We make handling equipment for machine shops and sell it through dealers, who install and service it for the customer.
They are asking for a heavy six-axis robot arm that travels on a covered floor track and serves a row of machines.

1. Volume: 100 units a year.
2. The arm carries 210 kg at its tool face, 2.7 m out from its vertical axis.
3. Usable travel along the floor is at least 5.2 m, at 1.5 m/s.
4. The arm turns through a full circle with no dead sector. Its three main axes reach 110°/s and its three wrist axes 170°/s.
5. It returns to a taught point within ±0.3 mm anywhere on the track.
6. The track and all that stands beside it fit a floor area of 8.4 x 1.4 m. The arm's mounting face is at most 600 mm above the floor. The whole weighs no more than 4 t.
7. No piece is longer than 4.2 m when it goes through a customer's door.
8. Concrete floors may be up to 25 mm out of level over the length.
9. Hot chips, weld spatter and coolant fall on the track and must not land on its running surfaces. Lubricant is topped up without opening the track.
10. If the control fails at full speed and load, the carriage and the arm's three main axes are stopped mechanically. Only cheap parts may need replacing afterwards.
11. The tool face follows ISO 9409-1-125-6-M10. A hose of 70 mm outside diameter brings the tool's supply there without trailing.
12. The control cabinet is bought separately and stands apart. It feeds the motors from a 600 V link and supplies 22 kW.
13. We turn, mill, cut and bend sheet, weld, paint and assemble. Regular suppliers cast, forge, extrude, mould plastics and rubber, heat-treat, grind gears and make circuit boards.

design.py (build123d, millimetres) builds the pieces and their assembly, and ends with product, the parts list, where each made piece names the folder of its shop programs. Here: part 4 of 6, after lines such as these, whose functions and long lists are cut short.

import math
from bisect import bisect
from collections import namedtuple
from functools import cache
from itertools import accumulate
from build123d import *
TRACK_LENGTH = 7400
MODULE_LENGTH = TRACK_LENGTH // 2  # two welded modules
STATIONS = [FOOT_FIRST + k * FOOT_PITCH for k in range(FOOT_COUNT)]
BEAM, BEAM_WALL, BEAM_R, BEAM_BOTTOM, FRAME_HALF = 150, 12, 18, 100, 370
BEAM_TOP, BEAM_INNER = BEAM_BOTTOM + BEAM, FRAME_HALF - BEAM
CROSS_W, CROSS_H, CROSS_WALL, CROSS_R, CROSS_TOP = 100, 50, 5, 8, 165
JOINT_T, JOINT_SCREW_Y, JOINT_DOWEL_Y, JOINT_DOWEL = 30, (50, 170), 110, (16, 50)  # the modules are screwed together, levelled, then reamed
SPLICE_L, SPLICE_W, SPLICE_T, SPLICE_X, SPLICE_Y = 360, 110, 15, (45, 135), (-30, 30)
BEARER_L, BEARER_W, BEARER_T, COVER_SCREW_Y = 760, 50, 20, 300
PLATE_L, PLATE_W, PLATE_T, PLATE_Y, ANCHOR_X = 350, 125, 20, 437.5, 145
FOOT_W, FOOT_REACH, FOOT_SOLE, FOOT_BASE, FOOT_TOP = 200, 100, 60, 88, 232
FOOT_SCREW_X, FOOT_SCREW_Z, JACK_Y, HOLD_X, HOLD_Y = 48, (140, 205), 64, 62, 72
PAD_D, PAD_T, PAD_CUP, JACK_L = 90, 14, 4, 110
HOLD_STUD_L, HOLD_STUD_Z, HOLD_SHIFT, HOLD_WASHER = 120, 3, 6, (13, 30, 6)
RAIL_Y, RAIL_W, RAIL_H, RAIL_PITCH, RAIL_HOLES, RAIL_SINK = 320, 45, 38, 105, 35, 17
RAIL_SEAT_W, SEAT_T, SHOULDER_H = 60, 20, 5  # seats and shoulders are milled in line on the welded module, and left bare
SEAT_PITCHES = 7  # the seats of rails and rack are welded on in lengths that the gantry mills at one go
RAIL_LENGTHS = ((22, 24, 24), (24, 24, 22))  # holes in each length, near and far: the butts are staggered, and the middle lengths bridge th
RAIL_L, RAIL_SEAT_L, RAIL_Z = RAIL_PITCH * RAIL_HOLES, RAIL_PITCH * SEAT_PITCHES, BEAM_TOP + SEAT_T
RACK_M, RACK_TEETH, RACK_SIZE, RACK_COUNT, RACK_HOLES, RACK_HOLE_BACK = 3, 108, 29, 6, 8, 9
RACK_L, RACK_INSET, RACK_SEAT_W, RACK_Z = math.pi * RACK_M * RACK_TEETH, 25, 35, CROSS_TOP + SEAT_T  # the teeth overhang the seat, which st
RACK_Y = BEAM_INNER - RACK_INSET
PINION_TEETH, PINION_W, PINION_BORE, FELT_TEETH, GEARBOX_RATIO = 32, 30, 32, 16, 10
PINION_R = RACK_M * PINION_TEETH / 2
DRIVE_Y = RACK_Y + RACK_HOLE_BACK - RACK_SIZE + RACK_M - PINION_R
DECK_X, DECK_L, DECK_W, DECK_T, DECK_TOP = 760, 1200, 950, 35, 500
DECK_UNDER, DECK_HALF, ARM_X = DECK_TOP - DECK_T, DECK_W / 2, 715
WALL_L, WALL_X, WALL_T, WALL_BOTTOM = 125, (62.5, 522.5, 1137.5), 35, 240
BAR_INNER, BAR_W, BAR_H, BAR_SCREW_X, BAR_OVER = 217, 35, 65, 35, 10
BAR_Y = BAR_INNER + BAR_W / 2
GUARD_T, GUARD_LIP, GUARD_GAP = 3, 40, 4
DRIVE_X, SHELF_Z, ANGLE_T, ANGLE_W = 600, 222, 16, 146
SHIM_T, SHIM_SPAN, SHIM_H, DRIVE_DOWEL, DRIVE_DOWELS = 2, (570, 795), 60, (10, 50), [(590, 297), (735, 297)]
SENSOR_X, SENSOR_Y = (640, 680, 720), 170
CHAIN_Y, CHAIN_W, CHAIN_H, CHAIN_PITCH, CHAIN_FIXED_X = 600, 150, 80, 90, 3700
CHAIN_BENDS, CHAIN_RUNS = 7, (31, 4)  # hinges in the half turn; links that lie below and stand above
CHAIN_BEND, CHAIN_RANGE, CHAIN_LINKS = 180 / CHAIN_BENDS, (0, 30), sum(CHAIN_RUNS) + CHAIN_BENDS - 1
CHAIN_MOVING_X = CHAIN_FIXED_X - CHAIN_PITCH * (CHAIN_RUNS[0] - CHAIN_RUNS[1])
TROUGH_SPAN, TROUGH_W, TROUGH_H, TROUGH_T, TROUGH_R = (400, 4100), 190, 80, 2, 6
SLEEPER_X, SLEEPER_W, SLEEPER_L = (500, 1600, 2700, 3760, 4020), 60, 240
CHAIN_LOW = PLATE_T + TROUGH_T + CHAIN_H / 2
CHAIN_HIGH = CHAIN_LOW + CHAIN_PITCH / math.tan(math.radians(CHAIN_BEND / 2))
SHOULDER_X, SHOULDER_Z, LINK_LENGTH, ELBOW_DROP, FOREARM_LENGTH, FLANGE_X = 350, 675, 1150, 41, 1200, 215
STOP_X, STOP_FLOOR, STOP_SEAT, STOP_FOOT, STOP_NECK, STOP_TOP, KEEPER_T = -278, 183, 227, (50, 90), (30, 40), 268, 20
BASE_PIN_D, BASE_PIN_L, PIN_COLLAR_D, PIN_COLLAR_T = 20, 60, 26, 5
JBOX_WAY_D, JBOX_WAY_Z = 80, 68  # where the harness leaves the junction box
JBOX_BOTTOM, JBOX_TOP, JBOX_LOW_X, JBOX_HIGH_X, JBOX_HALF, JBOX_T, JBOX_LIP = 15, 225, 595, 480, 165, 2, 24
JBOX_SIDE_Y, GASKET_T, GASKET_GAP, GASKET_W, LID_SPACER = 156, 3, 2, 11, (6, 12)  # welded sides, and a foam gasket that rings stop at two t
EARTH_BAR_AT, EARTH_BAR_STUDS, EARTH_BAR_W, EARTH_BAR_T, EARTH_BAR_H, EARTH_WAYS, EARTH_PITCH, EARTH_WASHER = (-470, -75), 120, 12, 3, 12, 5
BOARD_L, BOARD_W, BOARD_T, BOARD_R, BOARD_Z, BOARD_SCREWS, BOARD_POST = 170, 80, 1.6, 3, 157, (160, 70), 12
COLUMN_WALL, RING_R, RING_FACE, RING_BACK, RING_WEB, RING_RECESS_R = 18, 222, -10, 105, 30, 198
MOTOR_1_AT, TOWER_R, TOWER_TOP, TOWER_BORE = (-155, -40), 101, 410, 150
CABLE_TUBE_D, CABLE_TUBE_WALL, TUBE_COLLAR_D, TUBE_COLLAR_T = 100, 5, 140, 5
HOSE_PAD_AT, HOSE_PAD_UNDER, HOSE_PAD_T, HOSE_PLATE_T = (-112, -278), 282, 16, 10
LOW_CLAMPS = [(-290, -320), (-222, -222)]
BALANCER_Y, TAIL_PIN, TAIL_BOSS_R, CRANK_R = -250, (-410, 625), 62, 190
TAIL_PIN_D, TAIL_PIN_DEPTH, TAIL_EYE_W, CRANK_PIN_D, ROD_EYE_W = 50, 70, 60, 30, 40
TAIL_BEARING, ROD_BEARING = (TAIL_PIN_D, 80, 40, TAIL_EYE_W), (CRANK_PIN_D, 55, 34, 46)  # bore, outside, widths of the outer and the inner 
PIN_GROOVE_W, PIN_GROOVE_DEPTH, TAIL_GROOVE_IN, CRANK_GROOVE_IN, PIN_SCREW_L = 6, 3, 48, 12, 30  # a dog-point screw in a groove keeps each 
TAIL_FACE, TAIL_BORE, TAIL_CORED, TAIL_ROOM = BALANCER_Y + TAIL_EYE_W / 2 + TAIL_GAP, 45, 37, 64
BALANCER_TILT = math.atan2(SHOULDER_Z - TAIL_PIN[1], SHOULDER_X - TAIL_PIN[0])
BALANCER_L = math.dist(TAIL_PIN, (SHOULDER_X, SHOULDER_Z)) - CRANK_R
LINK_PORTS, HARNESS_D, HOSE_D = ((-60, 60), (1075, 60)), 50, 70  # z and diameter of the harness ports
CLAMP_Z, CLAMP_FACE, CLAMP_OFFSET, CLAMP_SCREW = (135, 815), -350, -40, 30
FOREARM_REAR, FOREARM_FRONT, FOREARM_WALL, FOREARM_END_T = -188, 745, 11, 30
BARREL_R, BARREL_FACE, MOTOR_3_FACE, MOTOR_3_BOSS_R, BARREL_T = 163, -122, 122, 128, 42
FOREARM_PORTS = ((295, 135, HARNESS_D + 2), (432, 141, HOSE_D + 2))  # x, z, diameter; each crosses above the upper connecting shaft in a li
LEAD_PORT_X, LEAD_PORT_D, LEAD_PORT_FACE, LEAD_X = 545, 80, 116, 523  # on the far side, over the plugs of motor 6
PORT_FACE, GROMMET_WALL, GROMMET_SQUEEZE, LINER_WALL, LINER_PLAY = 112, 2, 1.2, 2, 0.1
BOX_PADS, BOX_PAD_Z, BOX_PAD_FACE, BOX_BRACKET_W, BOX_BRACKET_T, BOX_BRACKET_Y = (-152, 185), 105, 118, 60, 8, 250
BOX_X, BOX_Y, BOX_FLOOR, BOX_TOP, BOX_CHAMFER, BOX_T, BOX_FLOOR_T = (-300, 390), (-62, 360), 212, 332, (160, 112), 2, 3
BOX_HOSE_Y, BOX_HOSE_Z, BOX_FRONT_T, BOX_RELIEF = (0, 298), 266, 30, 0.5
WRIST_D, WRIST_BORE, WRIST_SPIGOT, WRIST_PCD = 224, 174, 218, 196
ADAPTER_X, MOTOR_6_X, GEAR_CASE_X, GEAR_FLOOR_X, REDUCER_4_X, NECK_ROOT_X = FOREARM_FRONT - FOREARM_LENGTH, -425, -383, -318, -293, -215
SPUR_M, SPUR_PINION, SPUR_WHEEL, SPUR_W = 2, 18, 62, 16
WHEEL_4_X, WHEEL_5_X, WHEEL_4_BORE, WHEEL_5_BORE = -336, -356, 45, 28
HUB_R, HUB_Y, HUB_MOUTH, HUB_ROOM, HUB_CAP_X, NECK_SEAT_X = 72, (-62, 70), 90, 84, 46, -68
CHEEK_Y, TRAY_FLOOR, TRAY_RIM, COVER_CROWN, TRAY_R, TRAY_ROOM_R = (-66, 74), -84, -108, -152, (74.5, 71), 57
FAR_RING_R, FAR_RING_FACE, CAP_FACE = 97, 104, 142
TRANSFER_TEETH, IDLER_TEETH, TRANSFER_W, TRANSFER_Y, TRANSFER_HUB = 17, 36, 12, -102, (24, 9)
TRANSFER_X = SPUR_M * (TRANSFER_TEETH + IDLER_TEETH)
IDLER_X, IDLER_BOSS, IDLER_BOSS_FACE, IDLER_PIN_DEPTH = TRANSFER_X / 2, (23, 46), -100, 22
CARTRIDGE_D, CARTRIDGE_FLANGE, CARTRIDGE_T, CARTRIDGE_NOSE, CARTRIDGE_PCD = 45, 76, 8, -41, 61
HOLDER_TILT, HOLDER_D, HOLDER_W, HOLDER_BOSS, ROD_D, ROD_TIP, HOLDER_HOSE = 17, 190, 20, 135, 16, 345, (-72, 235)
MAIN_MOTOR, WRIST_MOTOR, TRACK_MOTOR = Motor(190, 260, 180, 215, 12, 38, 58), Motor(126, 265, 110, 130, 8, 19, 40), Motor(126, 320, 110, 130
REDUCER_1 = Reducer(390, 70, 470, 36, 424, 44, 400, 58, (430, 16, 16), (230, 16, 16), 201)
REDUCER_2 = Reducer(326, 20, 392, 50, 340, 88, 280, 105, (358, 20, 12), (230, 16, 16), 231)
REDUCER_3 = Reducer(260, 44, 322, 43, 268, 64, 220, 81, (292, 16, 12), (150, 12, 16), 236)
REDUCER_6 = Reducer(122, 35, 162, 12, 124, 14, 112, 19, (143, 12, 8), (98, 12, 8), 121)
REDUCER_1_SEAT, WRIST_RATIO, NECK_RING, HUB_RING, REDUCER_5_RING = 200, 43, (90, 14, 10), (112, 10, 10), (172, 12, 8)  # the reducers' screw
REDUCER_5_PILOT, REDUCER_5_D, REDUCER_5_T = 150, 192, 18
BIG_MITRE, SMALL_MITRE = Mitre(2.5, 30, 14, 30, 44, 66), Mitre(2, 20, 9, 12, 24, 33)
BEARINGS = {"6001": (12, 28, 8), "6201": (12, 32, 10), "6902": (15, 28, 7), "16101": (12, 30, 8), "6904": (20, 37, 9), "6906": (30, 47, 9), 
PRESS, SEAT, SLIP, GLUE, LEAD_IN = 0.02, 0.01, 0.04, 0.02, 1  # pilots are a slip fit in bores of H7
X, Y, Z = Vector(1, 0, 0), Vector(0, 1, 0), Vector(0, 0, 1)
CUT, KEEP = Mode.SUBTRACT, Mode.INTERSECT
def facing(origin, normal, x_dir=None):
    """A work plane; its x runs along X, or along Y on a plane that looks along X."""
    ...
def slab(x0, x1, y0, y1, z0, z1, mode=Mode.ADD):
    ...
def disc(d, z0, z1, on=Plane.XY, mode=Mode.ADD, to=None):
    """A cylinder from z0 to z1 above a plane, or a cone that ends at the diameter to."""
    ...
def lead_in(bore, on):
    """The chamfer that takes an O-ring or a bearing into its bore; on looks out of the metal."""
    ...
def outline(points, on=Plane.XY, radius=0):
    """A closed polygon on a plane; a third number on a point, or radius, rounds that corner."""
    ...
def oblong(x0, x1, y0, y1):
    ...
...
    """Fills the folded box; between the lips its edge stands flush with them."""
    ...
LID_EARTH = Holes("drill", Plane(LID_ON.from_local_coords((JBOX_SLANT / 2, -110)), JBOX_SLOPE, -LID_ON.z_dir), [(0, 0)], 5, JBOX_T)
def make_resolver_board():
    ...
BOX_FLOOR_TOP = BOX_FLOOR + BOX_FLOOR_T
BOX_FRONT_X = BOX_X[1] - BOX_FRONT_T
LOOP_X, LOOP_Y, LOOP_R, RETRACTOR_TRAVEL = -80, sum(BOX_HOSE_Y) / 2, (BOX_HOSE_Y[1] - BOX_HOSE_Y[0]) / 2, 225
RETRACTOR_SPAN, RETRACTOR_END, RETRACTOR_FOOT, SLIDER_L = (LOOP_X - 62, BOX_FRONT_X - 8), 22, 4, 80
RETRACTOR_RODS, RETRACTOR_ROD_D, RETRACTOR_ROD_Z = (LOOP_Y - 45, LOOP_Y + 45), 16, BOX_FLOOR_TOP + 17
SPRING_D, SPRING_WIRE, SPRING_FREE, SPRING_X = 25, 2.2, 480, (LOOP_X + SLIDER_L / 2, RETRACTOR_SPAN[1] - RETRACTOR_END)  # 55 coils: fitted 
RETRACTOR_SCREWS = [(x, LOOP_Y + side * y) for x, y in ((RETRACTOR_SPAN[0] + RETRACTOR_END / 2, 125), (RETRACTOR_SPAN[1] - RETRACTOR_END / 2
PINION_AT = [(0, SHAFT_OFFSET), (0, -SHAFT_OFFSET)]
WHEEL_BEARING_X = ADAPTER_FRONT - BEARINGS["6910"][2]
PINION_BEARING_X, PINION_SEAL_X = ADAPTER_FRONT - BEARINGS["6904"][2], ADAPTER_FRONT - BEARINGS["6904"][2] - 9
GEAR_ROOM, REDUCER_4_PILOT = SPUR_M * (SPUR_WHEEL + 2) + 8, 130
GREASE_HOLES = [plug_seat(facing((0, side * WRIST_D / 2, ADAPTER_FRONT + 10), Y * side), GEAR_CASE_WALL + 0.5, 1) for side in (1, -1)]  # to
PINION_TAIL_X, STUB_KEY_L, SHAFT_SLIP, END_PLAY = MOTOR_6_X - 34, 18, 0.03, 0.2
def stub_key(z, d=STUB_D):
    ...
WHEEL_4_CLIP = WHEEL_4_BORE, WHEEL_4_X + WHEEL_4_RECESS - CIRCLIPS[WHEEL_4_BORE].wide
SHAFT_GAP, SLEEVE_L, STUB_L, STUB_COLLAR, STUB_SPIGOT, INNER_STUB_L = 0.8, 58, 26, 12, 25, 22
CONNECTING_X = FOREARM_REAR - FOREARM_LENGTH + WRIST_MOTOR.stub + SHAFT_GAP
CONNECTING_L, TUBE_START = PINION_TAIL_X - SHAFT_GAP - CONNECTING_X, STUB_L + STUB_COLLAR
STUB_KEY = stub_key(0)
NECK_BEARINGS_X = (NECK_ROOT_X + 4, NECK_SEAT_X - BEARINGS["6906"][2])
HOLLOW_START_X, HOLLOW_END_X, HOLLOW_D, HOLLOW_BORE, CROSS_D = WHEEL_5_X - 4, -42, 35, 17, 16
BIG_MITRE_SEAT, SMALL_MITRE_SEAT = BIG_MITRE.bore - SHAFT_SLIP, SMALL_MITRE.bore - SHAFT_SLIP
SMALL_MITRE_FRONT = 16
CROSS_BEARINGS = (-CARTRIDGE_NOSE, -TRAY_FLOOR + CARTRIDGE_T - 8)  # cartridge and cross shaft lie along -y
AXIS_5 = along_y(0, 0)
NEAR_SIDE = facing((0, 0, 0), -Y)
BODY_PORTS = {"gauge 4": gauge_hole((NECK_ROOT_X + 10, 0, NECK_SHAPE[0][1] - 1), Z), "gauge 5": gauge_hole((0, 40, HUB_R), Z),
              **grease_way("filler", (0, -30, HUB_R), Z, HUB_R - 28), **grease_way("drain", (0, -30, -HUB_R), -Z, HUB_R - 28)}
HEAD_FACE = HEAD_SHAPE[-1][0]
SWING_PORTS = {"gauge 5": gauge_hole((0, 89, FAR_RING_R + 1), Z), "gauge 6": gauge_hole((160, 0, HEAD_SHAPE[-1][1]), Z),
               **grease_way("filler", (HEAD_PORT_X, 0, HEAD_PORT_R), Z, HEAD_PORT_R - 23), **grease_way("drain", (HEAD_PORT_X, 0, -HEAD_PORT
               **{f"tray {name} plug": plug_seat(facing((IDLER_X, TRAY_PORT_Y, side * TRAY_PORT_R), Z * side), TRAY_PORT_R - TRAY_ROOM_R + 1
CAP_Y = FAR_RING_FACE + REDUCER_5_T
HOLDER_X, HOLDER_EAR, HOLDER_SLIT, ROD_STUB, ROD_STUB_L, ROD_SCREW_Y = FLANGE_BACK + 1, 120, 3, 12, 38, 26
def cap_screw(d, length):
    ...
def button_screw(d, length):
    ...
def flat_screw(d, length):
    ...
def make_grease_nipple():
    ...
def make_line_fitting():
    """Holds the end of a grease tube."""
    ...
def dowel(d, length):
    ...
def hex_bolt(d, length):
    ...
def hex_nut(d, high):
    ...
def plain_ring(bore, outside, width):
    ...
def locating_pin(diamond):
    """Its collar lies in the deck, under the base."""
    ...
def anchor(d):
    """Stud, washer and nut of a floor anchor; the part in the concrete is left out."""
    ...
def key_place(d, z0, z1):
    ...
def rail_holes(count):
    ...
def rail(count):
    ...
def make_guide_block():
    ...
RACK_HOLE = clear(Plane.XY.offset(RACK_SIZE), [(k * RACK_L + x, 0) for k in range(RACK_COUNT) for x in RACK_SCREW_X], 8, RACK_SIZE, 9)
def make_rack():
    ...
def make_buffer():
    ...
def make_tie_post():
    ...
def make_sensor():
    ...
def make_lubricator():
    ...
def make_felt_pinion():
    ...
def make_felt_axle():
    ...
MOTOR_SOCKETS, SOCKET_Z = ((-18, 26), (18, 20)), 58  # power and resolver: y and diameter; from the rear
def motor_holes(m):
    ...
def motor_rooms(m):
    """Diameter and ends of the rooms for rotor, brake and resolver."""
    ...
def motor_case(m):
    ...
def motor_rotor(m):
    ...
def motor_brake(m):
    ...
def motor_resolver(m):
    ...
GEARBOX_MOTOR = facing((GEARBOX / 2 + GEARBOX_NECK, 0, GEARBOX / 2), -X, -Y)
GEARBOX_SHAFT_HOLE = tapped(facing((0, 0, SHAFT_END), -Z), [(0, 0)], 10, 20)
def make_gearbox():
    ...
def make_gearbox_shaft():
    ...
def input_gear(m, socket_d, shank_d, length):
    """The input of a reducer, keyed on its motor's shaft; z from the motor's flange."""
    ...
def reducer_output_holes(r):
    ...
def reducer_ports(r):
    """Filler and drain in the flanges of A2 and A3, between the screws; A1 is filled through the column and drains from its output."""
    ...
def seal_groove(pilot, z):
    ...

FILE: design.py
@cache
def reducer_output(r):
    body = min(r.output, r.pilot - 22)
    with BuildPart() as output:
        turn(stepped([(body, -r.back, 6.1 - r.back), (body + 10, 6.1 - r.back, r.front - 12.1), (r.output - SLIP, r.front - 12.1, r.face)], edge=1))
        if r is REDUCER_1:
            disc(CABLE_TUBE_D + 30, -r.back, r.face, mode=CUT)
            disc(36.4, r.face - 50, r.face, TOWER, CUT)
            drill(*reducer_ports(r).values(), reamed(Plane.XY.offset(r.face), COLUMN_DOWEL_AT, COLUMN_DOWEL[0], COLUMN_DOWEL[1] / 2 + 2))
        else:
            disc(56.06 if r is REDUCER_2 else 36.06 if r is REDUCER_3 else 24.06, -r.back, r.face - 18, mode=CUT)
        drill(reducer_output_holes(r))
    return output.part


def make_reducer_6_input():
    start = TRANSFER_X + SMALL_MITRE_FRONT - HEAD_FACE
    with BuildPart() as shaft:
        turn(stepped([(SMALL_MITRE_SEAT, start, start + SMALL_MITRE.back - SMALL_MITRE_FRONT), (24, start + SMALL_MITRE.back - SMALL_MITRE_FRONT, REDUCER_6.face - 18.2)]))
        fitted_key(SMALL_MITRE.bore, start + 2, start + 16)
    return shaft.part


REDUCER_4_HOLES = {"case": clear(Plane.XY.offset(NECK_ROOT_X), WRIST_RING, 10, NECK_ROOT_X - REDUCER_4_X, 42),
                   "output": clear(facing((0, 0, REDUCER_4_X - 5), -Z), bolt_ring(NECK_RING), 10, NECK_ROOT_X - REDUCER_4_X + 5, 18)}


def make_reducer_4_case():
    x0, x1 = REDUCER_4_X, NECK_ROOT_X
    with BuildPart() as case:
        turn(Turned([((REDUCER_4_PILOT - SLIP) / 2, x0 - 5), ((REDUCER_4_PILOT - SLIP) / 2, x0), (WRIST_D / 2, x0), (WRIST_D / 2, x1 - 34), (WRIST_D / 2 - 16, x1 - 6), (WRIST_D / 2 - 22, x1 - 2)],
                    [(58.03, x0 - 5), (58.03, x0 + 10), (80.03, x0 + 10), (80.03, x1 - 14), (75.03, x1 - 14), (75.03, x1 - 2)]))
        drill(REDUCER_4_HOLES["case"])
    return case.part


def make_reducer_4_output():
    x0, x1 = REDUCER_4_X, NECK_ROOT_X
    with BuildPart() as output:
        turn(stepped([(116, x0 - 5, x0 + 10.1), (160, x0 + 10.1, x1 - 14.1), (150, x1 - 14.1, x1), (BEARINGS["6906"][1] - GLUE, x1, x1 + 4)], [(52.06, x0 - 5, x0 + 10), (60.06, x0 + 10, x0 + 20), (52.06, x0 + 20, x1 - 12), (41, x1 - 12, x1 + 4)]))
        drill(REDUCER_4_HOLES["output"])
    return output.part


def make_reducer_4_input():
    with BuildPart() as shaft:
        disc(WHEEL_4_BORE - GLUE, WHEEL_4_X - 3, WHEEL_4_X + SPUR_W)
        clip_groove(*WHEEL_4_CLIP)
        disc(60, REDUCER_4_X + 10.1, REDUCER_4_X + 19.9)
        disc(52, WHEEL_4_X + SPUR_W, NECK_ROOT_X - 12.2)
        fitted_key(WHEEL_4_BORE, WHEEL_4_X + 3, WHEEL_4_X + SPUR_W - 1)
        disc(36, WHEEL_4_X - 3, NECK_ROOT_X, mode=CUT)
    return shaft.part


CARRIER_END = CAP_Y - 6
REDUCER_5_HOLES = {"case": clear(Plane.XY.offset(CAP_Y), bolt_ring(REDUCER_5_RING, 15), 8, REDUCER_5_T),
                   "access": Holes("drill", Plane.XY.offset(CAP_Y), bolt_ring(HUB_RING, 18), 18, CAP_Y - CARRIER_END),
                   "output": clear(Plane.XY.offset(CARRIER_END), bolt_ring(HUB_RING, 18), 10, CARRIER_END - HUB_Y[1], 11)}


def make_reducer_5_case():
    with BuildPart() as case:
        turn(stepped([(REDUCER_5_PILOT - SLIP, CHEEK_Y[1] + 1, FAR_RING_FACE), (REDUCER_5_D, FAR_RING_FACE, CAP_Y)],
                     [(134.06, CHEEK_Y[1] + 1, CHEEK_Y[1] + 8), (140.06, CHEEK_Y[1] + 8, CARRIER_END + 0.1), (20.06, CARRIER_END + 0.1, CAP_Y)]))
        seal_groove(REDUCER_5_PILOT, FAR_RING_FACE - 10)
        drill(REDUCER_5_HOLES["case"], REDUCER_5_HOLES["access"])
    return case.part

def make_reducer_5_carrier():
    with BuildPart() as carrier:
        turn(stepped([(HUB_ROOM - SLIP, HUB_Y[1] - 3, HUB_Y[1]), (134, HUB_Y[1], CHEEK_Y[1] + 8.1), (140, CHEEK_Y[1] + 8.1, CARRIER_END)],
                     [(40.06, HUB_Y[1] - 3, CHEEK_Y[1] + 8), (50.06, CHEEK_Y[1] + 8, CARRIER_END)]))
        drill(REDUCER_5_HOLES["output"])
    return carrier.part


def make_reducer_5_input():
    with BuildPart() as shaft:
        turn(stepped([(BIG_MITRE_SEAT, -HOLLOW_END_X, BIG_MITRE.back), (40, BIG_MITRE.back, CHEEK_Y[1] + 8.1), (50, CHEEK_Y[1] + 8.1, CARRIER_END), (20, CARRIER_END, CAP_Y - 0.5)]))
        fitted_key(BIG_MITRE.bore, 4 - HOLLOW_END_X, 22 - HOLLOW_END_X)
    return shaft.part


@cache
def mitre_gear(g):
    """A straight mitre gear with its apex at the origin and its hub toward +z; a tooth and the keyway lie on +x."""
    lean, heel = math.sqrt(0.5), g.module * g.teeth * math.sqrt(0.5)
    toe = (heel - g.width) / heel
    flank = [(r * math.cos(a) - heel, r * math.sin(a)) for r, a in tooth_flank(g.module, 2 * heel / g.module, 0.12 * g.module)]
    flank = [(flank[0][0] - 0.5, flank[0][1]), *flank[1:]]
    cone = lambda rise, scale=1.0: (scale * (heel + rise) * lean, scale * (heel - rise) * lean)
    tooth = lambda scale: Wire.make_polygon([(cone(rise, scale)[0], side * scale * y, cone(rise, scale)[1]) for side in (1, -1) for rise, y in flank[::side]])
    root, under = -1.25 * g.module, -1.25 * g.module - 2
    front = cone(under, toe + 0.01)
    with BuildPart() as gear:
        turn(Turned([front, cone(root, toe + 0.01), cone(root, 0.995), cone(under, 0.995), (g.hub / 2, cone(under, 0.995)[1]), (g.hub / 2, g.back)], [((g.bore + GLUE) / 2, front[1]), ((g.bore + GLUE) / 2, g.back)]))
        with PolarLocations(0, g.teeth):
            add(Solid.make_loft([tooth(toe), tooth(1)], True))
        keyway(g.bore, 0, g.back)
    return gear.part


# ---------------------------------------------------------------- balancer: z is the pin's axis, x runs along the rod
ROD_R, BORE_R, GLAND_X = 20, 28, 480


def make_balancer():
    axis = facing((0, 0, 0), X)
    with BuildPart() as cylinder:
        disc(108, 3 - TAIL_EYE_W / 2, TAIL_EYE_W / 2 - 3)
        turn(Turned([(26, 44), (26, 58), (36, 78), (36, 385), (46, 385), (46, GLAND_X, 5)], ()), axis)
        extrude(outline(oblong(-160, 160, -32, 32), axis.offset(352), 28), 50)
        for side in (-1, 1):
            turn(Turned([(64, 195, 50), (64, 325, 26), (24, 340), (24, 353)], ()), facing((0, side * 130, 0), X))
        disc(2 * BORE_R + 0.06, 80, GLAND_X - 50, axis, CUT)
        disc(2 * ROD_R + 0.06, 80, GLAND_X, axis, CUT)
        disc(TAIL_BEARING[1] + GLUE, -40, 40, mode=CUT)
        lead_in(TAIL_BEARING[1], Plane.XY.offset(TAIL_EYE_W / 2 - 3))
    return cylinder.part


def make_balancer_rod():
    with BuildPart() as rod:
        disc(78, -ROD_EYE_W / 2, ROD_EYE_W / 2)
        turn(Turned([(BORE_R, 84 - BALANCER_L), (BORE_R, 116 - BALANCER_L), (ROD_R, 116 - BALANCER_L), (ROD_R, -60), (ROD_R - 3, -30)], ()), ALONG_X)
        disc(ROD_BEARING[1] + GLUE, -40, 40, mode=CUT)
    return rod.part


# ---------------------------------------------------------------- cable chain, plugs and hose fittings
CHAIN_PLATE, CHAIN_PIN, CHAIN_END_L, CHAIN_END_T, CHAIN_FLOAT = 14, 20, 100, 6, 8
CHAIN_DOGS, CHAIN_DOG_R, CHAIN_DOG_ARC, CHAIN_DOG_H, CHAIN_DOG_PLAY = 4, (20, 35), 30, 4, 0.2  # stop dogs inside each lap
CHAIN_TIE_Z = 28  # the cables' height over the foot of an end bracket, where they are tied
CHAIN_HOLES = clear(Plane.XY.offset(CHAIN_END_T - CHAIN_H / 2), CHAIN_SCREWS, 6, CHAIN_END_T)


def chain_stops(x, y0, y1, swing=0, play=0, mode=Mode.ADD):
    """The dogs round the hinge at x, or the pockets that they swing in. Their flanks butt when the chain is straight, and so carry the free span."""
    hinge, flank = Axis((x, 0, 0), Y), outline(oblong(x + CHAIN_DOG_R[0] - play, x + CHAIN_DOG_R[1] + play, y0, y1))
    for k in range(CHAIN_DOGS):
        revolve(flank.rotate(hinge, 360 * k / CHAIN_DOGS), hinge, CHAIN_DOG_ARC + swing, mode=mode)


def chain_plates(x0, x1, outer_at=None, inner_at=None, slot=0):
    """Side plates from x0 to x1; they lap the next link from outside, with an eye and dogs, or from inside, with a pin and pockets. A slotted eye pivots freely."""
    half, lap, reach = CHAIN_W / 2, CHAIN_PLATE / 2, CHAIN_H / 2
    for side in (-1, 1):
        extrude(outline(oblong(x0, x1, -reach, reach), along_y(0, 0).offset(side * half), reach - 0.05), -side * CHAIN_PLATE)
        if outer_at is not None:
            disc(CHAIN_H + 3 + slot, side * (half - lap + 0.1), 0, along_y(outer_at, 0), CUT)
            with BuildSketch(along_y(outer_at, 0)) as eye:
                RectangleRounded(CHAIN_PIN + 0.2 + slot, CHAIN_PIN + 0.2, CHAIN_PIN / 2) if slot else Circle(CHAIN_PIN / 2 + 0.1)
            extrude(eye.sketch, side * half, mode=CUT)
            if not slot:
                chain_stops(outer_at, side * half, side * (half - lap - CHAIN_DOG_H))
        if inner_at is not None:
            disc(CHAIN_H + 2 + CHAIN_FLOAT, side * (half - lap - 0.1), side * half, along_y(inner_at, 0), CUT)
            disc(CHAIN_PIN, side * (half - lap - 1), side * half, along_y(inner_at, 0))
            chain_stops(inner_at, side * (half - lap), side * (half - lap - CHAIN_DOG_H - CHAIN_DOG_PLAY), CHAIN_RANGE[1], CHAIN_DOG_PLAY, CUT)  # a little longer than the bend radius asks


def make_chain_link():
    reach, inside = CHAIN_H / 2, CHAIN_W / 2 - CHAIN_PLATE
    with BuildPart() as link:
        chain_plates(-reach, CHAIN_PITCH + reach, 0, CHAIN_PITCH)
        for side in (-1, 1):
            slab(CHAIN_PITCH / 2 - 12, CHAIN_PITCH / 2 + 12, -inside, inside, side * (reach - 6), side * reach)
    return link.part


def chain_end(**lap):
    with BuildPart() as end:
        chain_plates(-CHAIN_H / 2, CHAIN_END_L, **lap)
        slab(42, 76, CHAIN_PLATE - CHAIN_W / 2, CHAIN_W / 2 - CHAIN_PLATE, -CHAIN_H / 2, CHAIN_END_T - CHAIN_H / 2)
        for k in range(-4, 5):  # the comb that the cables are tied to
            slab(76, CHAIN_END_L - 2, 12 * k - 3, 12 * k + 3, 2 - CHAIN_H / 2, CHAIN_END_T - CHAIN_H / 2)
        drill(CHAIN_HOLES)
    return end.part


def chain_bends(rolled=0):
    """The bend at each link's hinge when the loop has rolled on by so many links."""
    first = CHAIN_RUNS[0] - rolled
    return [CHAIN_BEND * (first <= k < first + CHAIN_BENDS) for k in range(CHAIN_LINKS)]


FEED_L = 90
FEED_HOLES = clear(Plane.XY.offset(6), [(0, y) for _, y in TROUGH_SCREWS[2:]], 6, 6)


def make_feed_box():
    with BuildPart() as box:
        slab(-15, 15, -60, 60, 0, 6)
        extrude(outline(oblong(-FEED_L, -12, -75, 75), radius=8), 64, dir=Z)
        drill(FEED_HOLES)
    return box.part


def plug_holes(length):
    return tapped(Plane.XY, [(0, side * (length / 2 + 10)) for side in (-1, 1)], 4, 10)


def connector(length, width):
    """Socket housing under the junction box, with its angled plug locked on."""
    with BuildPart() as plug:
        extrude(outline(oblong(-width / 2, width / 2, -length / 2 - 18, length / 2 + 18), radius=5), -16)
        extrude(outline(oblong(1 - width / 2, width / 2 - 1, -length / 2 - 4, length / 2 + 4), radius=6), -74)
        slab(6 - width / 2, width / 2 - 6, 1 - length / 2, length / 2 - 1, 0, 10)
        drill(plug_holes(length))
    return plug.part


EARTH_TERMINALS = [(0, EARTH_PITCH * (k - (EARTH_WAYS - 1) / 2)) for k in range(EARTH_WAYS)]


def make_earth_bar():
    """A screw terminal for each wire."""
    half, reach, block = EARTH_BAR_W / 2, EARTH_BAR_STUDS / 2 + 8, EARTH_WAYS * EARTH_PITCH / 2
    with BuildPart() as bar:
        slab(-half, half, -reach, reach, 0, EARTH_BAR_T)
        slab(-half, half, -block, block, 0, EARTH_BAR_H - 3)
        for terminal in EARTH_TERMINALS:
            disc(9, 0, EARTH_BAR_H, Plane.XY.shift_origin((*terminal, 0)))
        drill(clear(Plane.XY.offset(EARTH_BAR_T), [(0, side * EARTH_BAR_STUDS / 2) for side in (-1, 1)], 5, EARTH_BAR_T))
    return bar.part


def clamp_holes():
    return clear(Plane.XY.offset(10), [(0, -CLAMP_SCREW), (0, CLAMP_SCREW)], 8, 10)


@cache
def hose_clamp(d, offset=0):
    """A clamp for corrugated hose on a foot with two screws; the hose runs along y."""
    with BuildPart() as clamp:
        extrude(outline(oblong(-18, 18, -CLAMP_SCREW - 12, CLAMP_SCREW + 12), radius=8), 10, dir=Z)
        extrude(outline([(-18, 5), (18, 5), (offset + d / 2, CLAMP_RISE), (offset - d / 2, CLAMP_RISE)], Plane.XZ), 17, both=True)
        disc(d + 24, -18, 18, along_y(offset, CLAMP_RISE))
        disc(d + 0.6, -20, 20, along_y(offset, CLAMP_RISE), CUT)
        drill(clamp_holes())
    return clamp.part


@cache
def grommet(d):
    return revolved(stepped([(d + 2 * GROMMET_WALL + GROMMET_SQUEEZE, -22, 0), (d + 26, 0, 8), (d + 14, 8, 26)], [(d, -22, 26)], 1))


def make_link_grommet():
    return revolved(stepped([(LINK_PORTS[0][1] + GROMMET_SQUEEZE, -16, 0), (72, 0, 4)], [(HARNESS_D + 2, -16, 4)], 1))


def make_lead_grommet():
    """Split, with a way for each of motor 6's leads."""
    with BuildPart() as plug:
        turn(stepped([(LEAD_PORT_D + GROMMET_SQUEEZE, -14, 0), (LEAD_PORT_D + 12, 0, 4)], edge=1))
        for (y, _), d in zip(MOTOR_SOCKETS, (11, 7)):
            disc(d, -14, 4, Plane.XY.shift_origin((LEAD_X - LEAD_PORT_X, -y, 0)), CUT)
    return plug.part


def make_box_grommet():
    """Slit, with a collar that a tie draws tight round the harness; it is packed with sealing mastic."""
    return revolved(stepped([(JBOX_WAY_D + 8, -3, 0), (JBOX_WAY_D + GROMMET_SQUEEZE, 0, JBOX_T), (JBOX_WAY_D + 10, JBOX_T, JBOX_T + 4), (JBOX_WAY_D, JBOX_T + 4, 18)], [(JBOX_WAY_D - 10, -3, 18)], 0.5))


RETRACTOR_HOLES = clear(Plane.XY.offset(BOX_FLOOR_TOP + RETRACTOR_FOOT), RETRACTOR_SCREWS, 5, RETRACTOR_FOOT)
RETRACTOR_LINES, SLIDER_HALF = [facing((0, y, RETRACTOR_ROD_Z), X) for y in RETRACTOR_RODS], (62, 11)


def make_hose_retractor():
    """Two rods between end blocks; the front one has the slider's stop, and the clamp for the hose that comes in."""
    (rear, front), (wide, high), clamp = RETRACTOR_SPAN, SLIDER_HALF, facing((0, BOX_HOSE_Y[1], BOX_HOSE_Z), X)
    with BuildPart() as frame:
        for x, (_, y) in zip((rear, front - RETRACTOR_END), RETRACTOR_SCREWS[::2]):
            slab(x, x + RETRACTOR_END, y - 10, 2 * LOOP_Y - y + 10 if x == rear else BOX_HOSE_Y[1], BOX_FLOOR_TOP, BOX_FLOOR_TOP + RETRACTOR_FOOT)
            slab(x, x + RETRACTOR_END, LOOP_Y - wide, LOOP_Y + wide, BOX_FLOOR_TOP, RETRACTOR_ROD_Z + high + 2)
        for line in RETRACTOR_LINES:
            disc(RETRACTOR_ROD_D, rear, front, line)
        slab(SPRING_X[0] + RETRACTOR_TRAVEL, front, LOOP_Y - 6, LOOP_Y + 6, RETRACTOR_ROD_Z - high, RETRACTOR_ROD_Z + high)
        slab(front - RETRACTOR_END, front, BOX_HOSE_Y[1] - 30, BOX_HOSE_Y[1] + 30, BOX_FLOOR_TOP, BOX_HOSE_Z)
        disc(HOSE_D + 24, front - RETRACTOR_END, front, clamp)
        disc(HOSE_D + 0.6, front - RETRACTOR_END, front, clamp, CUT)
        drill(RETRACTOR_HOLES)
    return frame.part


def make_retractor_slider():
    (wide, high), middle, shoe = SLIDER_HALF, Plane.XY.shift_origin((LOOP_X, LOOP_Y, 0)), 2 * LOOP_R - HOSE_D
    with BuildPart() as slider:
        disc(shoe, BOX_HOSE_Z - 19, BOX_HOSE_Z + 24, middle)
        disc(shoe + 12, BOX_HOSE_Z + 22, BOX_HOSE_Z + 26, middle)
        slab(SPRING_X[0], BOX_FRONT_X, *BOX_Y, BOX_FLOOR, BOX_TOP, CUT)
        slab(SPRING_X[0] - SLIDER_L, SPRING_X[0], LOOP_Y - wide, LOOP_Y + wide, RETRACTOR_ROD_Z - high, BOX_HOSE_Z)
        for line in RETRACTOR_LINES:
            disc(RETRACTOR_ROD_D + 0.2, *RETRACTOR_SPAN, line, CUT)
    return slider.part


def make_wrist_clamp():
    """Ball joint for the hose, clamped on the holder's rod; in the holder ring's frame."""
    x, y = HOLDER_HOSE
    axis, mid = Plane.XY.shift_origin((x, y, 0)), HOLDER_W / 2
    with BuildPart() as clamp:
        turn(Turned([(41, -125), (46, -120), (46, -78), (41, -74), (41, -62), (56, -50, 14), (56, 4, 14), (42, 16)], ()), axis)
        extrude(outline(oblong(x, 24, mid - 26, mid + 20), Plane.XZ.offset(-y - 24), 10), 48)
        disc(HOSE_D + 0.6, -130, 40, axis, CUT)
        disc(ROD_D, y - 30, y + 30, along_y(0, mid), CUT)
    return clamp.part


def clinch_nut():
    return revolved(Turned([(3.2, -0.9), (3.2, 0), (4.35, 0), (4.35, 2)], [(2.5, -0.9), (2.5, 2)]))


# ================================================================ where things stand
CARRIAGE = Pos(DECK_X, 0, 0)
ARM = Location((DECK_X + ARM_X, 0, DECK_TOP), (0, 0, -90))
LINK = ARM * Pos(SHOULDER_X, 0, SHOULDER_Z)
FOREARM = LINK * Pos(0, 0, LINK_LENGTH - ELBOW_DROP)
WRIST = FOREARM * Pos(FOREARM_LENGTH, 0, 0)
AXIAL, FAR_SIDE = WRIST * ALONG_X.location, WRIST * AXIS_5.location
CROSSES = [WRIST * Pos(x, 0, 0) * NEAR_SIDE.location for x in (0, TRANSFER_X)]
HOLDER = AXIAL * Pos(0, 0, HOLDER_X) * Rot(0, 0, -HOLDER_TILT)
HERE, ABOUT = Location(), Rot(0, 0, 180)
FAR_END = Pos(TRACK_LENGTH, 0, 0) * ABOUT
ENDS = (HERE, FAR_END)
BEAMS = {hand: [end * Pos(0, hand * BEAM_Y, 0) for end in ENDS] for hand in (-1, 1)}
FEET = [Pos(x, 0, 0) * side * Pos(0, -FRAME_HALF, 0) for side in (HERE, ABOUT) for x in STATIONS]
FLOOR_PLATES = [foot * Pos(0, -PLATE_SHIFT, 0) for foot in FEET]
HOLD_AT = [foot * Pos(*p, FOOT_BASE) for foot in FEET for p in HOLD_DOWNS]
RAIL_SEATS = [Pos(MODULE_LENGTH + x, side * RAIL_Y, BEAM_TOP) for side in (-1, 1) for x in range(-RAIL_L, RAIL_L, RAIL_SEAT_L)]
SHORT_RAIL, LONG_RAIL = sorted(set(RAIL_LENGTHS[0]))
RAILS = {count: [Pos(MODULE_LENGTH - RAIL_L + RAIL_PITCH * sum(run[:k]), side * RAIL_Y, RAIL_Z) for side, run in zip((-1, 1), RAIL_LENGTHS) for k in range(len(run)) if run[k] == count]
         for count in (SHORT_RAIL, LONG_RAIL)}
JOINT_BARS = [end * Pos(MODULE_LENGTH, 0, 0) for end in ENDS]
RACK_START = MODULE_LENGTH - RACK_COUNT / 2 * RACK_L
RACK_AT = Pos(RACK_START, RACK_Y, RACK_Z)
SPLICES = [Pos(MODULE_LENGTH, side * BEAM_Y, BEAM_BOTTOM - SPLICE_T) for side in (-1, 1)]
POSTS = [Pos(x, 0, CROSS_TOP) for x in (*STATIONS, MODULE_LENGTH - JOINT_T / 2)]
BEARERS, JOINT_BEARER = [Pos(x, 0, BEARER_TOP) for x in STATIONS], Pos(MODULE_LENGTH, 0, BEARER_TOP)
CAMS = [Pos(x, -BEAM_INNER, 0) for x in CAM_X]
TROUGH = Pos(0, CHAIN_Y, PLATE_T)
SLEEPERS = [Pos(x, CHAIN_Y, 0) for x in SLEEPER_X]
CHAIN_FIXED, CHAIN_MOVING = Pos(CHAIN_FIXED_X, CHAIN_Y, CHAIN_LOW), Pos(CHAIN_MOVING_X, CHAIN_Y, CHAIN_HIGH)
CHAIN = list(accumulate(chain_bends()[1:], lambda link, bend: link * Pos(CHAIN_PITCH, 0, 0) * Rot(0, bend, 0), initial=CHAIN_FIXED * Rot(0, 180, 0)))
CHAIN_BODIES = [f"chain link {k + 1}" for k in range(CHAIN_LINKS)]
FEED = TROUGH * Pos(FEED_X, 0, TROUGH_T)
WALLS = [CARRIAGE * Pos(x, 0, 0) * side for side in (ABOUT, HERE) for x in WALL_X]
BARS = [CARRIAGE * Pos(0, side * BAR_Y, 0) for side in (-1, 1)]
GUARDS = [[CARRIAGE * Pos(sum(span) / 2, 0, 0) * side for side in (ABOUT, HERE)] for span in GUARD_SPANS]
GEARBOX_AT = CARRIAGE * Pos(DRIVE_X, DRIVE_Y, SHELF_TOP)
FELT_AT = CARRIAGE * Pos(FELT_X, DRIVE_Y, PINION_Z + 3)
BALANCER = ARM * facing((TAIL_PIN[0], BALANCER_Y, TAIL_PIN[1]), -Y).location * Rot(0, 0, math.degrees(BALANCER_TILT))
ROD_EYE = BALANCER * Pos(BALANCER_L, 0, 0)
TAIL_PIN_AT = ARM * facing((TAIL_PIN[0], TAIL_FACE, TAIL_PIN[1]), -Y).location
PIN_AT = [ARM * Pos(*p, -PIN_COLLAR_T - 0.5) * Rot(0, 0, BASE_FEET[0]) for p in BASE_PINS]
HOSE_PLATE = ARM * Pos(0, 0, HOSE_PAD_UNDER - HOSE_PLATE_T)
STOP_PIN_AT = ARM * Pos(STOP_X, 0, STOP_FLOOR)
IDLER = WRIST * Pos(IDLER_X, 0, 0) * NEAR_SIDE.location
LOW_CLAMP_AT = [HOSE_PLATE * Pos(*p, HOSE_PLATE_T) * Rot(0, 0, 90) for p in LOW_CLAMPS]
LINK_CLAMP_AT = [LINK * facing((0, CLAMP_FACE, z), -Y).location for z in CLAMP_Z]
BRACKETS = [FOREARM * Pos(x, 0, 0) for x in BOX_PADS]
PORTS = [[FOREARM * facing((x, side * PORT_FACE, z), Y * side).location for side in (-1, 1)] for x, z, _ in FOREARM_PORTS]
BOARD = ARM * BOARD_ON.offset(BOARD_POST - JBOX_T).location
PLUG_AT = {name: ARM * Pos(PLUG_X, y, JBOX_BOTTOM) for name, (y, _, _) in PLUGS.items()}
REDUCER_AT = {1: ARM * Pos(0, 0, REDUCER_1_SEAT), 2: ARM * facing((SHOULDER_X, RING_FACE, SHOULDER_Z), -Y).location,
              3: FOREARM * facing((0, BARREL_FACE, ELBOW_DROP), -Y).location, 6: AXIAL * Pos(0, 0, HEAD_FACE)}
MOTOR_AT = {0: GEARBOX_AT * GEARBOX_MOTOR.location, 1: ARM * facing((*MOTOR_1_AT, TOWER_TOP), -Z, X).location,
            2: ARM * facing((SHOULDER_X, RING_WEB, SHOULDER_Z), -Y, -X).location, 3: FOREARM * facing((0, MOTOR_3_FACE, ELBOW_DROP), -Y, -Z).location,
            4: FOREARM * SHAFT_LINES[0].offset(FOREARM_REAR).location, 5: FOREARM * SHAFT_LINES[1].offset(FOREARM_REAR).location, 6: AXIAL * Pos(0, 0, MOTOR_6_X)}
MOTORS = {0: TRACK_MOTOR, 1: MAIN_MOTOR, 2: MAIN_MOTOR, 3: MAIN_MOTOR, 4: WRIST_MOTOR, 5: WRIST_MOTOR, 6: WRIST_MOTOR}


def meshing(angle, teeth, mate_teeth, toward):
    """The turn of a gear that lies toward that angle from one that stands at angle."""
    return toward + 180 + 180 / mate_teeth + (toward - angle) * teeth / mate_teeth


def spun(angle):
    return Rot(0, 0, angle)


PINION_TURN = 90 + math.degrees((DECK_X + DRIVE_X - RACK_START) % (math.pi * RACK_M) / PINION_R)
PINION_LINES = [AXIAL * Pos(*at, 0) for at in PINION_AT]
PINION_TURNS = [spun(meshing(0, SPUR_WHEEL, SPUR_PINION, toward)) for toward in (90, -90)]
PINIONS = [line * turned for line, turned in zip(PINION_LINES, PINION_TURNS)]
CONNECTING = [pinion * Pos(0, 0, CONNECTING_X) for pinion in PINIONS]
STUBS = [shaft * end for shaft in CONNECTING for end in (HERE, Pos(0, 0, CONNECTING_L) * Rot(180, 0, 0))]
SLEEVES = [stub * Pos(0, 0, STUB_L - SLEEVE_L) for stub in STUBS]
SLEEVE_KEYS = [*(stub * key_place(*STUB_KEY) for stub in STUBS), *(pinion * key_place(*stub_key(PINION_TAIL_X)) for pinion in PINIONS)]
IDLER_TURN = meshing(180 / SMALL_MITRE.teeth, TRANSFER_TEETH, IDLER_TEETH, 0)
CROSS_TURNS = [180 / SMALL_MITRE.teeth, meshing(IDLER_TURN, IDLER_TEETH, TRANSFER_TEETH, 0)]
CROSS_SHAFTS = [at * spun(angle) for at, angle in zip(CROSSES, CROSS_TURNS)]
INPUT_5 = FAR_SIDE * spun(180 + 180 / BIG_MITRE.teeth)
INPUT_6_TURN = spun(180 / SMALL_MITRE.teeth + 180 - CROSS_TURNS[1])
REARWARD = WRIST * facing((0, 0, 0), -X).location
ROTOR_AT = {**MOTOR_AT, 4: MOTOR_AT[4] * PINION_TURNS[0], 5: MOTOR_AT[5] * PINION_TURNS[1], 6: MOTOR_AT[6] * ABOUT}

BEARING_AT = {"6904": [line * Pos(0, 0, PINION_BEARING_X) for line in PINION_LINES], "6902": [line * Pos(0, 0, GEAR_FLOOR_X) for line in PINION_LINES],
              "6906": [AXIAL * Pos(0, 0, x) for x in NECK_BEARINGS_X], "16101": [AXIAL * Pos(0, 0, HOLLOW_END_X)], "6909": [CROSSES[0] * Pos(0, 0, -CARTRIDGE_NOSE)], "6910": [AXIAL * Pos(0, 0, WHEEL_BEARING_X)],
              "6001": [at * Pos(0, 0, y) for at in CROSSES for y in CROSS_BEARINGS], "6201": [IDLER * Pos(0, 0, -TRANSFER_Y)]}
MOTOR_BODIES = ["carriage", "column", "column", "forearm", "forearm", "forearm", "forearm"]
ROTOR_BODIES = ["track rotor", *(f"rotor {k}" for k in range(1, 7))]

COPIES, BODIES, SCREWS = {}, {}, {}


def put(name, body, shape, *places):
    """Copies of one piece; body is what they move with, one for all or one for each."""
    for k, place in enumerate(places):
        COPIES.setdefault(name, []).append(place)
        BODIES.setdefault(body if isinstance(body, str) else body[k], []).append(f"{name}-{len(COPIES[name])}")
    return [place * shape for place in places]


def screwed(name, body, kind, d, length, holes, *frames, under=0.0):
    """A screw in each hole of a pattern, on each of the pieces that carry it."""
    SCREWS[name] = f"{kind} M{d}x{length}"
    shape = {"ISO4762": cap_screw, "ISO7380": button_screw, "ISO10642": flat_screw, "ISO4017": hex_bolt}[kind](d, length)
    places = [(k, frame * seat) for k, frame in enumerate(frames) for h in (holes if isinstance(holes, list) else [holes]) for seat in seats(h, under)]
    return put(name, body if isinstance(body, str) else [body[k] for k, _ in places], shape, *(place for _, place in places))


def on(frames, holes, under=0.0):
    return [frame * seat for frame in frames for seat in seats(holes, under)]


def motor_parts(name, shape, axes, part="case"):
    m = MOTORS[axes[0]]
    lift = {"brake": motor_rooms(m)[1][1], "resolver": motor_rooms(m)[2][1]}.get(part, 0)
    bodies, places = (ROTOR_BODIES, ROTOR_AT) if part == "rotor" else (MOTOR_BODIES, MOTOR_AT)
    return put(name, [bodies[k] for k in axes], shape, *(places[k] * Pos(0, 0, lift) for k in axes))


TIE_POSTS = [*on([WALLS[1]], WALL_HOLES["near ties"]), *on([WALLS[4]], WALL_HOLES["far ties"]), *on(BARS[1:], BAR_HOLES["ties"]), *on([CARRIAGE], deck_holes()["ties"])]
# The flank of each wall, in its own frame, where the block's grease line leaves: clear of the track's ends and of the cables
GREASE_LINES, LINE_SEATS = list(zip(WALLS, (-1, 1, 1, 1, -1, -1))), {-1: WALL_HOLES["near line"], 1: WALL_HOLES["far line"]}
LINE_FITTINGS = [at for wall, side in GREASE_LINES for at in on([wall], LINE_SEATS[side])]
SLIDER_BUFFERS = [at for h in STOP_PIN_HOLES for at in on([STOP_PIN_AT], h)]
STOP_BUFFERS = [at for name in ("rear", "front") for at in on([LINK], LINK_HOLES[f"A3 {name} buffer"])]
# Earth screws and studs
EARTH_AT = {"frame": [at for hand in (-1, 1) for at in on(BEAMS[hand], beam_holes(hand)["earth"])], "carriage": on([CARRIAGE], deck_holes()["earth"]), "column": on([ARM], COLUMN_HOLES["earth"]),
            "link arm": on([LINK], LINK_HOLES["earth"]), "forearm": on([FOREARM], FOREARM_HOLES["earth"])}
EARTH_STUDS = [*on([ARM], JBOX_HOLES["earth"], -JBOX_T), *on([ARM], LID_EARTH, -JBOX_T)]
EARTH_BAR, EARTH_WASHERS = ARM * Pos(*EARTH_BAR_AT, JBOX_BOTTOM + JBOX_T), [*on([ARM], JBOX_HOLES["earth"], EARTH_BAR_T), *on([ARM], LID_EARTH)]
GREASED = [("forearm", AXIAL, GREASE_HOLES), ("column", ARM, [COLUMN_HOLES["filler plug"]]),
           *((body, frame, [h for name, h in ports.items() if name.endswith("plug")]) for body, frame, ports in (
               ("column", REDUCER_AT[1], reducer_ports(REDUCER_1)), ("column", REDUCER_AT[2], reducer_ports(REDUCER_2)), ("forearm", REDUCER_AT[3], reducer_ports(REDUCER_3)),
               ("wrist", WRIST, BODY_PORTS), ("swing", WRIST, SWING_PORTS))),
           *(("carriage", wall, [LINE_SEATS[-side]]) for wall, side in GREASE_LINES)]
GREASE_PLUGS = [(body, *on([frame], hole)) for body, frame, holes in GREASED for hole in holes]
PIN_SCREWS = [*on([ARM], COLUMN_HOLES["pin screw"], -COLUMN_HOLES["pin screw"].depth - PIN_GROOVE_DEPTH), *on([LINK], LINK_HOLES["pin screw"], CRANK_PIN_D / 2 - PIN_GROOVE_DEPTH - LUG_HALF)]
SCREWS["Earth screw"] = "ISO7380 M6x10"
CAP, BUTTON, FLAT, HEX = "ISO4762", "ISO7380", "ISO10642", "ISO4017"
MAIN, SMALL = (1, 2, 3), (4, 5, 6)

if __name__ == "__main__":
    assembly = Compound(children=[
        *put("Right beam", "frame", make_right_beam(), *BEAMS[-1]),  # Right beam
        *put("Left beam", "frame", make_left_beam(), *BEAMS[1]),  # Left beam
        *put("Cross member", "frame", make_cross_member(), *(Pos(x, 0, CROSS_Z) for x in STATIONS)),  # Cross member
        *put("End bar", "frame", make_end_bar(), *ENDS),  # End bar
        *put("Joint bar", "frame", make_joint_bar(), *JOINT_BARS),  # Joint bar
        *screwed("Joint screw", "frame", CAP, 16, 55, JOINT_HOLES["screws"], *JOINT_BARS),  # Joint screw
        *put("Joint dowel", "frame", dowel(*JOINT_DOWEL), *on(JOINT_BARS[:1], JOINT_HOLES["dowels"], -JOINT_T - JOINT_DOWEL[1] / 2)),  # Joint dowel
        *put("Rail seat", "frame", make_rail_seat(), *RAIL_SEATS),  # Rail seat
        *put("Rack seat", "frame", make_rack_seat(), *(RACK_AT * Pos(k * RACK_L, 0, -SEAT_T) for k in range(RACK_COUNT))),  # Rack seat
        *put("Cover post", "frame", make_cover_post(), *POSTS),  # Cover post
        *put("Splice plate", "frame", make_splice_plate(), *SPLICES),  # Splice plate
        *screwed("Splice screw", "frame", CAP, 12, 30, SPLICE_HOLES, *SPLICES),  # Splice screw
        *put("Floor plate", "frame", make_floor_plate(), *FLOOR_PLATES),  # Floor plate
        *put("Floor anchor", "frame", anchor(20), *on(FLOOR_PLATES, PLATE_HOLES["anchors"])),  # Floor anchor
        *put("Levelling pad", "frame", make_levelling_pad(), *(foot * Pos(0, -JACK_Y, PLATE_T) for foot in FEET)),  # Levelling pad
        *put("Foot bracket", "frame", make_foot_bracket(), *FEET),  # Foot bracket
        *screwed("Foot screw", "frame", CAP, 12, 35, FOOT_HOLES["beam"], *FEET),  # Foot screw
        *screwed("Levelling screw", "frame", HEX, 24, JACK_L, FOOT_HOLES["jack"], *FEET, under=PLATE_T + PAD_T - PAD_CUP + JACK_L - FOOT_BASE),  # Levelling screw
        *put("Lock nut", "frame", hex_nut(24, 21.5), *on(FEET, FOOT_HOLES["jack"])),  # Lock nut
        *put("Hold-down stud with thread lock", "frame", revolved(stepped([(12, -HOLD_STUD_L, 0)], edge=1)), *(at * Pos(0, 0, HOLD_STUD_Z + HOLD_STUD_L - FOOT_BASE) for at in HOLD_AT)),  # Hold-down stud with thread lock
        *put("Hold-down washer", "frame", plain_ring(*HOLD_WASHER), *HOLD_AT),  # Hold-down washer
        *put("Hold-down nut", "frame", hex_nut(12, 10.8), *(at * Pos(0, 0, HOLD_WASHER[2]) for at in HOLD_AT)),  # Hold-down nut
        *put("Guide rail", "frame", rail(LONG_RAIL), *RAILS[LONG_RAIL]),  # Guide rail
        *put("Short guide rail", "frame", rail(SHORT_RAIL), *RAILS[SHORT_RAIL]),  # Short guide rail
        *screwed("Rail screw", "frame", CAP, 12, 40, rail_holes(SEAT_PITCHES), *(at * Pos(0, 0, SEAT_T) for at in RAIL_SEATS)),  # Rail screw
        *put("Rack", "frame", make_rack(), RACK_AT),  # Rack
        *screwed("Rack screw", "frame", CAP, 8, 35, RACK_HOLE, RACK_AT),  # Rack screw
        *put("Switch cam", "frame", make_switch_cam(), *CAMS),  # Switch cam
        *screwed("Cam screw", "frame", BUTTON, 6, 16, CAM_HOLES, *CAMS),  # Cam screw
        *put("Cover bearer", "frame", make_cover_bearer(), *BEARERS),  # Cover bearer
        *put("Joint bearer", "frame", make_joint_bearer(), JOINT_BEARER),  # Joint bearer
        *screwed("Bearer screw", "frame", FLAT, 8, 35, BEARER_HOLES["post"], *(post * Pos(0, 0, POST_L + BEARER_T) for post in POSTS)),  # Bearer screw
        *put("Track cover", "frame", make_track_cover(), *ENDS),  # Track cover
        *screwed("Cover screw", "frame", BUTTON, 6, 12, COVER_HOLES, *ENDS),  # Cover screw
        *put("End plate", "frame", make_end_plate(), *ENDS),  # End plate
        *screwed("End plate screw", "frame", FLAT, 8, 25, END_HOLES, *ENDS),  # End plate screw
        *put("Trough sleeper", "frame", make_trough_sleeper(), *SLEEPERS),  # Trough sleeper
        *put("Sleeper anchor", "frame", anchor(10), *on(SLEEPERS, SLEEPER_HOLES["anchor"])),  # Sleeper anchor
        *put("Chain trough", "frame", make_chain_trough(), TROUGH),  # Chain trough
        *put("Chain fixed end", "frame", chain_end(inner_at=0), CHAIN_FIXED),  # Chain fixed end
        *put("Chain link", CHAIN_BODIES, make_chain_link(), *CHAIN),  # Chain link
        *put("Chain moving end", "carriage", chain_end(outer_at=0, slot=CHAIN_FLOAT), CHAIN_MOVING),  # Chain moving end
        *screwed("Chain screw", "frame", CAP, 6, 16, CHAIN_HOLES, CHAIN_FIXED),  # Chain screw
        *put("Feed connector", "frame", make_feed_box(), FEED),  # Feed connector
        *screwed("Feed screw", "frame", CAP, 6, 16, FEED_HOLES, FEED),  # Feed screw
        *put("Guide block", "carriage", make_guide_block(), *(wall * Pos(0, RAIL_Y, RAIL_Z) for wall in WALLS)),  # Guide block
        *put("Carriage wall", "carriage", make_carriage_wall(), *WALLS),  # Carriage wall
        *put("Grease nipple", "carriage", make_grease_nipple(), *on(WALLS, WALL_HOLES["nipple"])),  # Grease nipple
        *put("Line fitting", "carriage", make_line_fitting(), *LINE_FITTINGS),  # Line fitting
        *screwed("Block screw", "carriage", CAP, 12, 40, WALL_HOLES["block"], *WALLS),  # Block screw
        *put("Carrier bar", "carriage", make_carrier_bar(), *BARS),  # Carrier bar
        *screwed("Bar screw", "carriage", CAP, 12, 40, WALL_HOLES["bar"], *WALLS),  # Bar screw
        *put("Track buffer", "carriage", make_buffer(), *on(BARS, BAR_HOLES["near buffer"]), *on(BARS, BAR_HOLES["far buffer"])),  # Track buffer
        *put("Drive bracket", "carriage", make_drive_bracket(), CARRIAGE),  # Drive bracket
        *put("Drive shim", "carriage", make_drive_shim(), CARRIAGE),  # Drive shim
        *screwed("Drive bracket screw", "carriage", CAP, 12, 55, BAR_HOLES["angle"], BARS[1]),  # Drive bracket screw
        *put("Drive dowel", "carriage", dowel(*DRIVE_DOWEL), *on(BARS[1:], BAR_HOLES["dowels"], -SHIM_T - DRIVE_DOWEL[1])),  # Drive dowel
        *put("Switch bracket", "carriage", make_switch_bracket(), CARRIAGE),  # Switch bracket
        *screwed("Switch bracket screw", "carriage", CAP, 12, 50, SWITCH_HOLES["bar"], CARRIAGE, under=BAR_W),  # Switch bracket screw
        *put("Track switch", "carriage", make_sensor(), *(CARRIAGE * Pos(x, -SENSOR_Y, SHELF_Z) for x in SENSOR_X)),  # Track switch
        *put("Track gearbox", "carriage", make_gearbox(), GEARBOX_AT),  # Track gearbox
        *put("Gearbox shaft", "track pinion", make_gearbox_shaft(), GEARBOX_AT * spun(PINION_TURN)),  # Gearbox shaft
        *put("Gearbox input", "track rotor", input_gear(TRACK_MOTOR, 44, 30, 86), MOTOR_AT[0]),  # Gearbox input
        *screwed("Gearbox screw", "carriage", CAP, 8, 20, DRIVE_HOLES["gearbox"], CARRIAGE),  # Gearbox screw
        *put("Track pinion", "track pinion", make_track_pinion(), CARRIAGE * Pos(DRIVE_X, DRIVE_Y, PINION_Z) * spun(PINION_TURN)),  # Track pinion
        *put("Pinion washer", "track pinion", make_pinion_washer(), CARRIAGE * Pos(DRIVE_X, DRIVE_Y, PINION_Z - END_WASHER_T)),  # Pinion washer
        *screwed("Pinion screw", "track pinion", FLAT, 10, 25, GEARBOX_SHAFT_HOLE, GEARBOX_AT, under=END_WASHER_T + 1),  # Pinion screw
        *put("Felt pinion", "felt pinion", make_felt_pinion(), FELT_AT * spun(meshing(PINION_TURN, PINION_TEETH, FELT_TEETH, 180))),  # Felt pinion
        *put("Felt axle", "carriage", make_felt_axle(), FELT_AT),  # Felt axle
        *put("Lubricator", "carriage", make_lubricator(), *on([CARRIAGE], LUBRICATOR_HOLES["lubricator"])),  # Lubricator
        *put("Lubricator bracket", "carriage", make_lubricator_bracket(), CARRIAGE),  # Lubricator bracket
        *screwed("Lubricator screw", "carriage", CAP, 8, 25, LUBRICATOR_HOLES["deck"], CARRIAGE),  # Lubricator screw
        *put("Tie post", "carriage", make_tie_post(), *TIE_POSTS),  # Tie post
        *motor_parts("Track motor", motor_case(TRACK_MOTOR), (0,)),  # Track motor
        *motor_parts("Track rotor", motor_rotor(TRACK_MOTOR), (0,), "rotor"),  # Track rotor
        *motor_parts("Track brake", motor_brake(TRACK_MOTOR), (0,), "brake"),  # Track brake
        *motor_parts("Track resolver", motor_resolver(TRACK_MOTOR), (0,), "resolver"),  # Track resolver
        *screwed("Track motor screw", "carriage", CAP, 8, 25, motor_holes(TRACK_MOTOR), MOTOR_AT[0]),  # Track motor screw
        *put("Deck", "carriage", make_deck(), CARRIAGE),  # Deck
        *screwed("Deck screw", "carriage", CAP, 16, 45, deck_holes()["walls"], CARRIAGE),  # Deck screw
        *put("Short guard", "carriage", make_short_guard(), *GUARDS[0]),  # Short guard
        *put("Long guard", "carriage", make_long_guard(), *GUARDS[1]),  # Long guard
        *screwed("Guard screw", "carriage", BUTTON, 6, 12, deck_holes()["guards"], CARRIAGE, under=GUARD_T),  # Guard screw
        *put("Tow bracket", "carriage", make_tow_bracket(), CARRIAGE),  # Tow bracket
        *screwed("Tow screw with thread lock", "carriage", CAP, 8, 20, TOW_HOLES["deck"], CARRIAGE),  # Tow screw with thread lock
        *screwed("Chain tow screw", "carriage", CAP, 6, 12, CHAIN_HOLES, CHAIN_MOVING),  # Chain tow screw
        *put("Locating pin", "carriage", locating_pin(False), PIN_AT[0]),  # Locating pin
        *put("Diamond pin", "carriage", locating_pin(True), PIN_AT[1]),  # Diamond pin
        *put("Base", "carriage", make_base(), ARM),  # Base
        *put("Base washer", "carriage", plain_ring(25, 44, 4), *on([ARM], BASE_HOLES["deck"])),  # Base washer
        *screwed("Base bolt", "carriage", HEX, 24, 70, BASE_HOLES["deck"], ARM, under=4),  # Base bolt
        *put("Stop pin", "stop pin", make_stop_pin(), STOP_PIN_AT),  # Stop pin
        *put("Stop keeper", "carriage", make_stop_keeper(), ARM),  # Stop keeper
        *screwed("Keeper screw", "carriage", CAP, 10, 30, KEEPER_HOLES, ARM),  # Keeper screw
        *put("Junction box", "carriage", make_junction_box(), ARM),  # Junction box
        *put("Junction side", "carriage", make_junction_side(), *(ARM * Pos(0, y, 0) for y in (-JBOX_SIDE_Y, JBOX_SIDE_Y + JBOX_T))),  # Junction side
        *screwed("Junction box screw", "carriage", BUTTON, 8, 12, JBOX_HOLES["base"], ARM),  # Junction box screw
        *put("Board standoff", "carriage", plain_ring(3, 4.2, BOARD_POST), *on([ARM], JBOX_HOLES["posts"], -JBOX_T)),  # Board standoff
        *put("Resolver board", "carriage", make_resolver_board(), BOARD),  # Resolver board
        *screwed("Board screw", "carriage", CAP, 3, 8, JBOX_HOLES["posts"], ARM, under=BOARD_POST - JBOX_T + BOARD_T),  # Board screw
